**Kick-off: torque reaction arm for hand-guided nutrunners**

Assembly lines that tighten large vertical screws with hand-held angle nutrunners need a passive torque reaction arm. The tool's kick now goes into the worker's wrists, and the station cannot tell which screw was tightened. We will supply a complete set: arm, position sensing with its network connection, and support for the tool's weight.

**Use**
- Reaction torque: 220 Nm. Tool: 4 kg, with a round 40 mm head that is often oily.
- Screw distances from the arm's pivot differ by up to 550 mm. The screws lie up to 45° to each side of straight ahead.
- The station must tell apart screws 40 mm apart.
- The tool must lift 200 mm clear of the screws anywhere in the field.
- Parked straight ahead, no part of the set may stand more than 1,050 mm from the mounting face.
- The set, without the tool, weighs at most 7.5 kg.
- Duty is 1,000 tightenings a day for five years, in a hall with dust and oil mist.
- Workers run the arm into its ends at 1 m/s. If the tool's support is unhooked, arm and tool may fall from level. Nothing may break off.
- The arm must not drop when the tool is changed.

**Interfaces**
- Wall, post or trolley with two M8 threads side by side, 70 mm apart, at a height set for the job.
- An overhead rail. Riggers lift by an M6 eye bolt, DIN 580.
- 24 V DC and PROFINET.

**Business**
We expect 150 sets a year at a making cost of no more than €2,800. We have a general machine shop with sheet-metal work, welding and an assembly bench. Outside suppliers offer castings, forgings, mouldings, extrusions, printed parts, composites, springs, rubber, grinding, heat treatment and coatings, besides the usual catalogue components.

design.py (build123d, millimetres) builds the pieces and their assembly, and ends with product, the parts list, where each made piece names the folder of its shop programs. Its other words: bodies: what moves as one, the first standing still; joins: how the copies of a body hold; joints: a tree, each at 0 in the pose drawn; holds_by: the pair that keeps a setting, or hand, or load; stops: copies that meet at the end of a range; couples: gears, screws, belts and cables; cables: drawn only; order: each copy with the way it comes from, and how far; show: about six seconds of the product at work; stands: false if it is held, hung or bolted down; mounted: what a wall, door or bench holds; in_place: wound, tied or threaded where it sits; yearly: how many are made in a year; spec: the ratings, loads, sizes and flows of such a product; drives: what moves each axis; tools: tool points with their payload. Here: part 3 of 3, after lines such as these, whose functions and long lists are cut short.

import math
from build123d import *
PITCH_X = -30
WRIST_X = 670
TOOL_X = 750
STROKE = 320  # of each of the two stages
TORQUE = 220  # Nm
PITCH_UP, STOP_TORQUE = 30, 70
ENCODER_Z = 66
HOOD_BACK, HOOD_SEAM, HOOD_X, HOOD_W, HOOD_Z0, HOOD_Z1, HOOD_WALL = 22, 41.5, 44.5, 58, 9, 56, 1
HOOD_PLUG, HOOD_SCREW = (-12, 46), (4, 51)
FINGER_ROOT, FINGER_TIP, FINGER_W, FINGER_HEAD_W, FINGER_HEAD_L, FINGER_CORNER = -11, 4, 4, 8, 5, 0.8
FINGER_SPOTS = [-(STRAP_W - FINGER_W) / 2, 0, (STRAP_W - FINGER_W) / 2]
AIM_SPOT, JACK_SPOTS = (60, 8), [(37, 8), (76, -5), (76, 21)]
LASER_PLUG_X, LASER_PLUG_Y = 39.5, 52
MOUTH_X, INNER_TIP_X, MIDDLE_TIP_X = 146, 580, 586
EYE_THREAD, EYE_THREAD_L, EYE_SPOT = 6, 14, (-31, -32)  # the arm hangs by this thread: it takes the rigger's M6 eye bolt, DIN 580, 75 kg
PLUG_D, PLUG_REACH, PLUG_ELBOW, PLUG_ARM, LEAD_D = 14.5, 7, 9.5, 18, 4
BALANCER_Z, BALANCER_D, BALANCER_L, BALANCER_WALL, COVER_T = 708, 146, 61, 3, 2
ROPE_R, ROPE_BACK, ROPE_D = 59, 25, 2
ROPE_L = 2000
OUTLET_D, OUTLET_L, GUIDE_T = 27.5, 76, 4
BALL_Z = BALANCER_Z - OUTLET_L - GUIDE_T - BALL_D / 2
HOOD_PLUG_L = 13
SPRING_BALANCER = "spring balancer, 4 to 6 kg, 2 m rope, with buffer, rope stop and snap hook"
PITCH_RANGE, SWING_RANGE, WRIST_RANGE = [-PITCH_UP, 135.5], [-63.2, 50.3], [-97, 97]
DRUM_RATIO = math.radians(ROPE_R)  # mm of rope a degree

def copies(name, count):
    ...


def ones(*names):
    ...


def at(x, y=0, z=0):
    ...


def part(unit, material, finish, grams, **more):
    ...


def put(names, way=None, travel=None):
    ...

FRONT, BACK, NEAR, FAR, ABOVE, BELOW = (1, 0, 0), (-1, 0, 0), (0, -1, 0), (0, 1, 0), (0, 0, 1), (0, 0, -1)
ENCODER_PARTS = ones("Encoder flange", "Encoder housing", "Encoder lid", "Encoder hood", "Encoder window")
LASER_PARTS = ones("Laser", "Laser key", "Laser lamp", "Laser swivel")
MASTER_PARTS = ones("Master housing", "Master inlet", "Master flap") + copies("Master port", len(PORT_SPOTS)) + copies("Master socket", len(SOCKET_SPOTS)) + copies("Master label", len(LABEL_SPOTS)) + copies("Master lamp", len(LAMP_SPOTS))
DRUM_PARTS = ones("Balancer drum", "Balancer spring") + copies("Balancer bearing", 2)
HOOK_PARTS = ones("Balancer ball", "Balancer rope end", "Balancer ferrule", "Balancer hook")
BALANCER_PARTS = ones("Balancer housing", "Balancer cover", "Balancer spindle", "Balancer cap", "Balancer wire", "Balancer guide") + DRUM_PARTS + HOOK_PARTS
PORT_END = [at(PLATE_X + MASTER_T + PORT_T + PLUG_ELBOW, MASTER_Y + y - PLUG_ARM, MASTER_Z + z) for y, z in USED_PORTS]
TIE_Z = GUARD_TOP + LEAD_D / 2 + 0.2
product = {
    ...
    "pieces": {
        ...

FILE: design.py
        "Balancer guide": part(SPRING_BALANCER, "PA6", "black plastic", 3),
        "Balancer ball": part(SPRING_BALANCER, "rubber NBR", "#3a3a3a rubber", 17),
        "Balancer rope end": part(SPRING_BALANCER, "stainless steel", "stainless steel", 20),
        "Balancer ferrule": part(SPRING_BALANCER, "PVC", "black plastic", 4),
        "Balancer hook": part(SPRING_BALANCER, "mild steel", "zinc steel", 28),
    },
    "bodies": {
        "base": ones("Base plate", "Base fork"),
        "cardan": ones("Cardan block", "Pitch pin", "Encoder bracket", "Guard", "Sensor plug") + ENCODER_PARTS + copies("Encoder screw", 3)
        + [c for name in ("Pitch collar", "Pitch screw", "Lock screw", "Thrust washer", "Swing bush", "Bracket dowel", "Bracket screw", "Guard screw", "Cable tie") for c in copies(name, 2)],
        "cradle": ones("Cradle", "Swing pin", "Shim ring", "Circlip", "Tang pin", "Coupling", "Encoder shaft", "Tube root", "Inner tube", "Inner piston", "Inner piston ring", "Inner buffer", "Socket buffer")
        + ones("Swing buffer", "Laser plate", "Aim screw") + copies("Jack screw", len(JACK_SPOTS)) + LASER_PARTS + ["Sensor plug-2"] + copies("Coupling screw", 4) + copies("Laser screw", 2) + copies("Socket screw", 4),
        "middle stage": ones("Middle tube", "Middle mouth collar", "Middle mouth bush", "Middle retaining ring", "Middle wiper", "Middle piston", "Middle piston ring", "Middle buffer"),
        "outer stage": ones("Outer tube", "Outer mouth collar", "Outer mouth bush", "Outer retaining ring", "Outer wiper", "End ring", "Wrist sleeve", "Target", "Target buffer", "Wrist fork", "Cross pin", "Wrist pin", "Pin cap", "Wrist screw"),
        "clamp": ones("Clamp body", "Clamp cap") + copies("Wrist bush", 2) + copies("Clamp washer", 2) + copies("Clamp screw", 2),
        "drum": DRUM_PARTS,
        "hook": HOOK_PARTS,
    },
    "joins": [
        *[[pin, piece, "press"] for pin in copies("Clock pin", 2) for piece in ones("Base plate", "Base fork")],
        *[[bush, piece, "press"] for name, piece in (("Pitch bush", "Base fork-1"), ("Swing bush", "Cardan block-1"), ("Wrist bush", "Clamp body-1")) for bush in copies(name, 2)],
        *[[*ones("Tang pin", piece), "press"] for piece in ("Cradle", "Swing pin")],
        *[[dowel, "Cardan block-1", "press"] for dowel in copies("Bracket dowel", 2)],
        [*ones("Wrist pin", "Wrist fork"), "press"],
        *[[*ones(f"{name} buffer", host), "press"] for name, host in (("Inner", "Inner tube"), ("Middle", "Middle tube"), ("Socket", "Inner tube"), ("Target", "Target"), ("Swing", "Cradle"))],
        *[[tie, "Guard-1", "tie"] for tie in copies("Cable tie", 2)],
        [*ones("Circlip", "Swing pin"), "snap"],
        *[[*ones(f"{stage} piston ring", f"{stage} piston"), "snap"] for stage in ("Inner", "Middle")],
        *[[*ones(f"{stage} retaining ring", f"{stage} mouth collar"), "snap"] for stage in ("Middle", "Outer")],
        # toughened epoxy
        *[[*ones(piece, host), "glue"] for host, pieces in (
            ("Inner tube", ("Tube root", "Inner piston")),
            ("Middle tube", ("Middle mouth collar", "Middle piston")),
            ("Outer tube", ("Outer mouth collar", "End ring", "Wrist sleeve", "Wrist fork")),
            ("Wrist fork", ("Target", "Cross pin")),
            ("Wrist sleeve", ("Cross pin",))) for piece in pieces],
    ],
    # All axes are moved by hand, and the round tubes roll freely in each other. The arm is rated for one plane of screws, level with its base;
    # out of it, 4 Nm a degree are left for the hands, so the pitch is for lifting the tool off and parking it.
    # Pitch and wrist have no friction setting. In use the balancer carries them by the clamp; unhooked, they hang plumb, short of their stops
    # The plate goes on a wall, post or trolley; the balancer's rope stop is set below the pitch stop.
    "joints": [
        {"name": "pitch", "type": "hinge", "on": "base", "moves": "cardan", "at": at(PITCH_X), "axis": [0, 1, 0], "range": PITCH_RANGE, "holds_by": "posed"},
        {"name": "swing", "type": "hinge", "on": "cardan", "moves": "cradle", "at": at(0), "axis": [0, 0, 1], "range": SWING_RANGE, "holds_by": "hand"},
        {"name": "first stage", "type": "turn-slide", "on": "cradle", "moves": "middle stage", "at": at(MOUTH_X), "axis": [1, 0, 0], "range": {"slide": [0, STROKE]}, "holds_by": "hand"},
        {"name": "second stage", "type": "turn-slide", "on": "middle stage", "moves": "outer stage", "at": at(MOUTH_X), "axis": [1, 0, 0], "range": {"slide": [0, STROKE]}, "holds_by": "hand"},
        {"name": "wrist", "type": "hinge", "on": "outer stage", "moves": "clamp", "at": at(WRIST_X), "axis": [0, 1, 0], "range": WRIST_RANGE, "holds_by": "posed"},
        {"name": "drum", "type": "hinge", "on": "base", "moves": "drum", "at": at(TOOL_X - ROPE_R, 0, BALANCER_Z), "axis": [0, 1, 0], "range": [0, round(ROPE_L / DRUM_RATIO)]},
        {"name": "rope", "type": "cord", "on": "base", "moves": "hook", "at": at(TOOL_X, 0, BALANCER_Z - OUTLET_L), "axis": [0, 0, -1], "range": [0, ROPE_L]},
    ],
    "couples": [{"follows": "rope", "drive": "drum", "ratio": DRUM_RATIO, "drum": "Balancer drum-1"}],
    # The swing's range ends where its buffer first touches. Past plumb, pitch and wrist end where their pieces meet
    "stops": [
        {"joint": "pitch", "at": PITCH_RANGE[0], "between": ones("Cardan block", "Base fork")},
        {"joint": "pitch", "at": PITCH_RANGE[1], "between": ones("Cradle", "Base fork")},
        *[{"joint": "swing", "at": end, "between": ones("Swing buffer", "Base fork")} for end in SWING_RANGE],
        {"joint": "first stage.slide", "at": 0, "between": ones("Middle mouth collar", "Socket buffer")},
        {"joint": "first stage.slide", "at": STROKE, "between": ones("Middle mouth bush", "Inner buffer")},
        {"joint": "second stage.slide", "at": 0, "between": ones("Target buffer", "Middle tube")},
        {"joint": "second stage.slide", "at": STROKE, "between": ones("Outer mouth bush", "Middle buffer")},
        *[{"joint": "wrist", "at": end, "between": ones("Clamp body", "Wrist fork")} for end in WRIST_RANGE],
    ],
    "drives": [],
    "tools": [{"on": "Clamp body-1", "at": at(TOOL_X), "payload_kg": 4}],  # an angle nutrunner, whose weight the balancer takes

    # One rail: 24 V DC from the station to the master's L-coded inlet, 0.3 A in all. PROFINET comes by its two D-coded sockets.
    # Port 1 feeds and reads the encoder (0.04 A), port 2 the laser (0.04 A), each by a lead of 4 x 0.34 mm2: L+, L-, C/Q and one spare.
    # The master limits each port's current and cuts it off at a short.
    # There is no motor, brake or stop button: the station's controller enables the tool.
    "cables": [
        # Both leads are tied to the guard's fingers and leave its roof sideways, in a loop that lasts for the whole pitch.
        {"d": LEAD_D, "finish": "light grey rubber", "through": [  # encoder lead
            ["cardan", at(HOOD_X + HOOD_PLUG_L + PLUG_ELBOW, HOOD_PLUG[0], ENCODER_Z + HOOD_PLUG[1] + PLUG_ARM), list(ABOVE)],
            ["cardan", at(44, -6, TIE_Z), list(BACK)],
            ["cardan", at(FINGER_TIP, FINGER_SPOTS[1], TIE_Z), list(BACK)],
            ["cardan", at(FINGER_ROOT, FINGER_SPOTS[1], TIE_Z), list(BACK)],
            ["cardan", at(-38, 30, TIE_Z), list(FAR)],
            ["base", at(-60, 190, -20), list(FAR)],
            ["base", PORT_END[0], list(FAR)]]},
        {"d": LEAD_D, "finish": "light grey rubber", "through": [  # laser lead, with a bow for the whole swing
            ["cradle", at(LASER_PLUG_X, LASER_PLUG_Y + PLUG_ELBOW, PLUG_ARM), list(ABOVE)],
            ["cardan", at(84, 72, 116), list(ABOVE)],
            ["cardan", at(FINGER_TIP, FINGER_SPOTS[2], TIE_Z), list(BACK)],
            ["cardan", at(FINGER_ROOT, FINGER_SPOTS[2], TIE_Z), list(BACK)],
            ["cardan", at(-29, 38, TIE_Z), list(FAR)],
            ["base", at(-50, 190, -10), list(FAR)],
            ["base", PORT_END[1], list(FAR)]]},
        {"d": ROPE_D, "finish": "stainless steel", "through": [  # the balancer's rope
            ["base", at(TOOL_X, 0, BALANCER_Z), list(BELOW)],
            ["base", at(TOOL_X, 0, BALANCER_Z - OUTLET_L), list(BELOW)],
            ["hook", at(TOOL_X, 0, BALL_Z), list(BELOW)]]},
    ],
    "order": [
        put("Base plate-1"),
        {"group": "fork", "steps": [put("Base fork-1"), *[{"put": [bush], "path": [[0, y, 0], [30, 0, 0]]} for bush, y in zip(copies("Pitch bush", 2), (7, -7))]]},
        put("@fork", FRONT, 20),
        put(copies("Clock pin", 2), BACK, 20),
        put("Base bolt-1", BACK, 25),
        put("Base nut-1", FRONT, 100),
        {"group": "swing pin", "steps": [put("Swing pin-1"), put("Coupling-1", ABOVE, 20), put("Coupling screw-1", NEAR, 15), put("Coupling screw-2", FRONT, 15)]},
        {"group": "encoder mount", "steps": [
            put("Encoder bracket-1"),
            put(ENCODER_PARTS + ["Encoder shaft-1"], ABOVE, 35),
            put(copies("Encoder screw", 3), BELOW, 60)]},
        {"group": "laser", "steps": [put("Laser plate-1"), put(LASER_PARTS, ABOVE, 10), put(copies("Laser screw", 2), ABOVE, 30)]},
        {"group": "cradle", "steps": [put("Cradle-1"), put("Swing buffer-1", BACK, 35), put(copies("Jack screw", len(JACK_SPOTS)), BELOW, 20)]},
        {"group": "head", "steps": [
            put("Cardan block-1"),
            {"put": ["Swing bush-1"], "path": [[0, 0, 7], [30, 0, 0]]},
            {"put": ["Swing bush-2"], "path": [[0, 0, -7], [30, 0, 0]]},
            put(copies("Bracket dowel", 2), ABOVE, 10),
            put("@cradle", FRONT, 30),
            put("@swing pin", ABOVE, 50),
            put("Tang pin-1", NEAR, 35),
            put("Shim ring-1", BELOW, 10),
            put("Circlip-1", BELOW, 10),
            put("@encoder mount", ABOVE, 40),
            put(copies("Bracket screw", 2), ABOVE, 120),
            put("Guard-1", BACK, 60),
            put(copies("Guard screw", 2), BELOW, 100),
            put("Coupling screw-3", NEAR, 15),
            put("Coupling screw-4", FRONT, 15),
            put("@laser", ABOVE, 45),
            put("Aim screw-1", BELOW, 20)]},
        put("@head", FRONT, 50),
        {"group": "pitch pin", "steps": [put("Pitch pin-1"), put("Thrust washer-1", NEAR, 10), put("Pitch collar-1", NEAR, 10), put("Pitch screw-1", NEAR, 20)]},
        put("@pitch pin", NEAR, 60),
        put(copies("Lock screw", 2), BELOW, 20),
        put("Thrust washer-2", FAR, 10),
        put("Pitch collar-2", FAR, 10),
        put("Pitch screw-2", FAR, 20),
        *[{"group": f"{stage.lower()} stage", "steps": [put(f"{stage} tube-1"), *collar, put(f"{stage} buffer-1", FRONT, 90), put(f"{stage} piston-1", FRONT, 35), put(f"{stage} piston ring-1", FRONT, 30)]}
          for stage, collar in (("Inner", []), ("Middle", [put("Middle mouth collar-1", BACK, 35)]))],
        {"group": "wrist fork", "steps": [put("Wrist fork-1"), put("Target-1", BACK, 10), put("Target buffer-1", BACK, 15)]},
        {"group": "telescope", "steps": [
            put("Outer tube-1"),
            put("Outer mouth collar-1", BACK, 20),
            put("End ring-1", FRONT, 50),
            put("Wrist sleeve-1", FRONT, 45),
            put("@wrist fork", FRONT, 50),
            put("Cross pin-1", ABOVE, 50),
            put("@middle stage", BACK, 445),
            put("Outer mouth bush-1", BACK, 45),
            put("Outer retaining ring-1", BACK, 15),
            put("Outer wiper-1", BACK, 10),
            put("@inner stage", BACK, 440),
            put("Middle mouth bush-1", BACK, 75),
            put("Middle retaining ring-1", BACK, 45),
            put("Middle wiper-1", BACK, 45),
            put("Socket buffer-1", BACK, 40),
            put("Tube root-1", BACK, 35)]},
        put("@telescope", FRONT, 65),
        *[put(screw, way, 25) for screw, way in zip(copies("Socket screw", 4), (NEAR, FAR, ABOVE, BELOW))],
        {"group": "clamp", "steps": [put("Clamp body-1"), put("Wrist bush-1", NEAR, 15), put("Wrist bush-2", FAR, 15), put("Clamp cap-1", FRONT, 20), put(copies("Clamp washer", 2), FRONT, 40), put(copies("Clamp screw", 2), FRONT, 65)]},
        put("@clamp", FRONT, 40),
        put("Wrist pin-1", FAR, 50),
        put("Pin cap-1", NEAR, 10),
        put("Wrist screw-1", NEAR, 20),
        put(MASTER_PARTS, FRONT, 40),
        put(BALANCER_PARTS, NEAR, 80),
        put("Sensor plug-1", FRONT, 15),
        put("Sensor plug-2", FAR, 15),
        put(copies("Master plug", 2), FRONT, 15),
        {"put": copies("Cable tie", 2), "in_place": "tied"},
    ],
    "show": [
        {"move": {"pitch": -15, "wrist": 15, "swing": -40, "first stage.slide": 160, "second stage.slide": 120}, "seconds": 1.1},
        {"move": {"pitch": 0, "wrist": 0}, "seconds": 0.6},
        {"move": {"pitch": -15, "wrist": 15, "swing": 35, "first stage.slide": STROKE, "second stage.slide": STROKE}, "seconds": 1.5},
        {"move": {"pitch": 0, "wrist": 0}, "seconds": 0.6},
        {"move": {"swing": 0, "first stage.slide": 0, "second stage.slide": 0, "drum": 380}, "seconds": 1.2},
        {"move": {"pitch": -25, "wrist": 25, "drum": 60}, "seconds": 0.8},
        {"move": {"pitch": 0, "wrist": 0, "drum": 0}, "seconds": 0.7},
    ],
    "stands": False,
    # The balancer hangs by its eye from an overhead rail, apart from plate and master
    "mounted": ones("Base plate", "Master housing", "Balancer housing"),
    # The mass includes 150 g for the balancer's safety rope, which comes in the box
    "spec": {"grams": 6500, "volts": 24, "watts": 7, "mates": [["Clamp body-1", f"M{EYE_THREAD}"]],
             "loads": [{"on": "Cardan block-1", "newtons": round(1000 * TORQUE / TOOL_X), "way": [0, 1, 0], "at": at(0)},
                       {"joint": "pitch", "newton_metres": STOP_TORQUE}]},
}
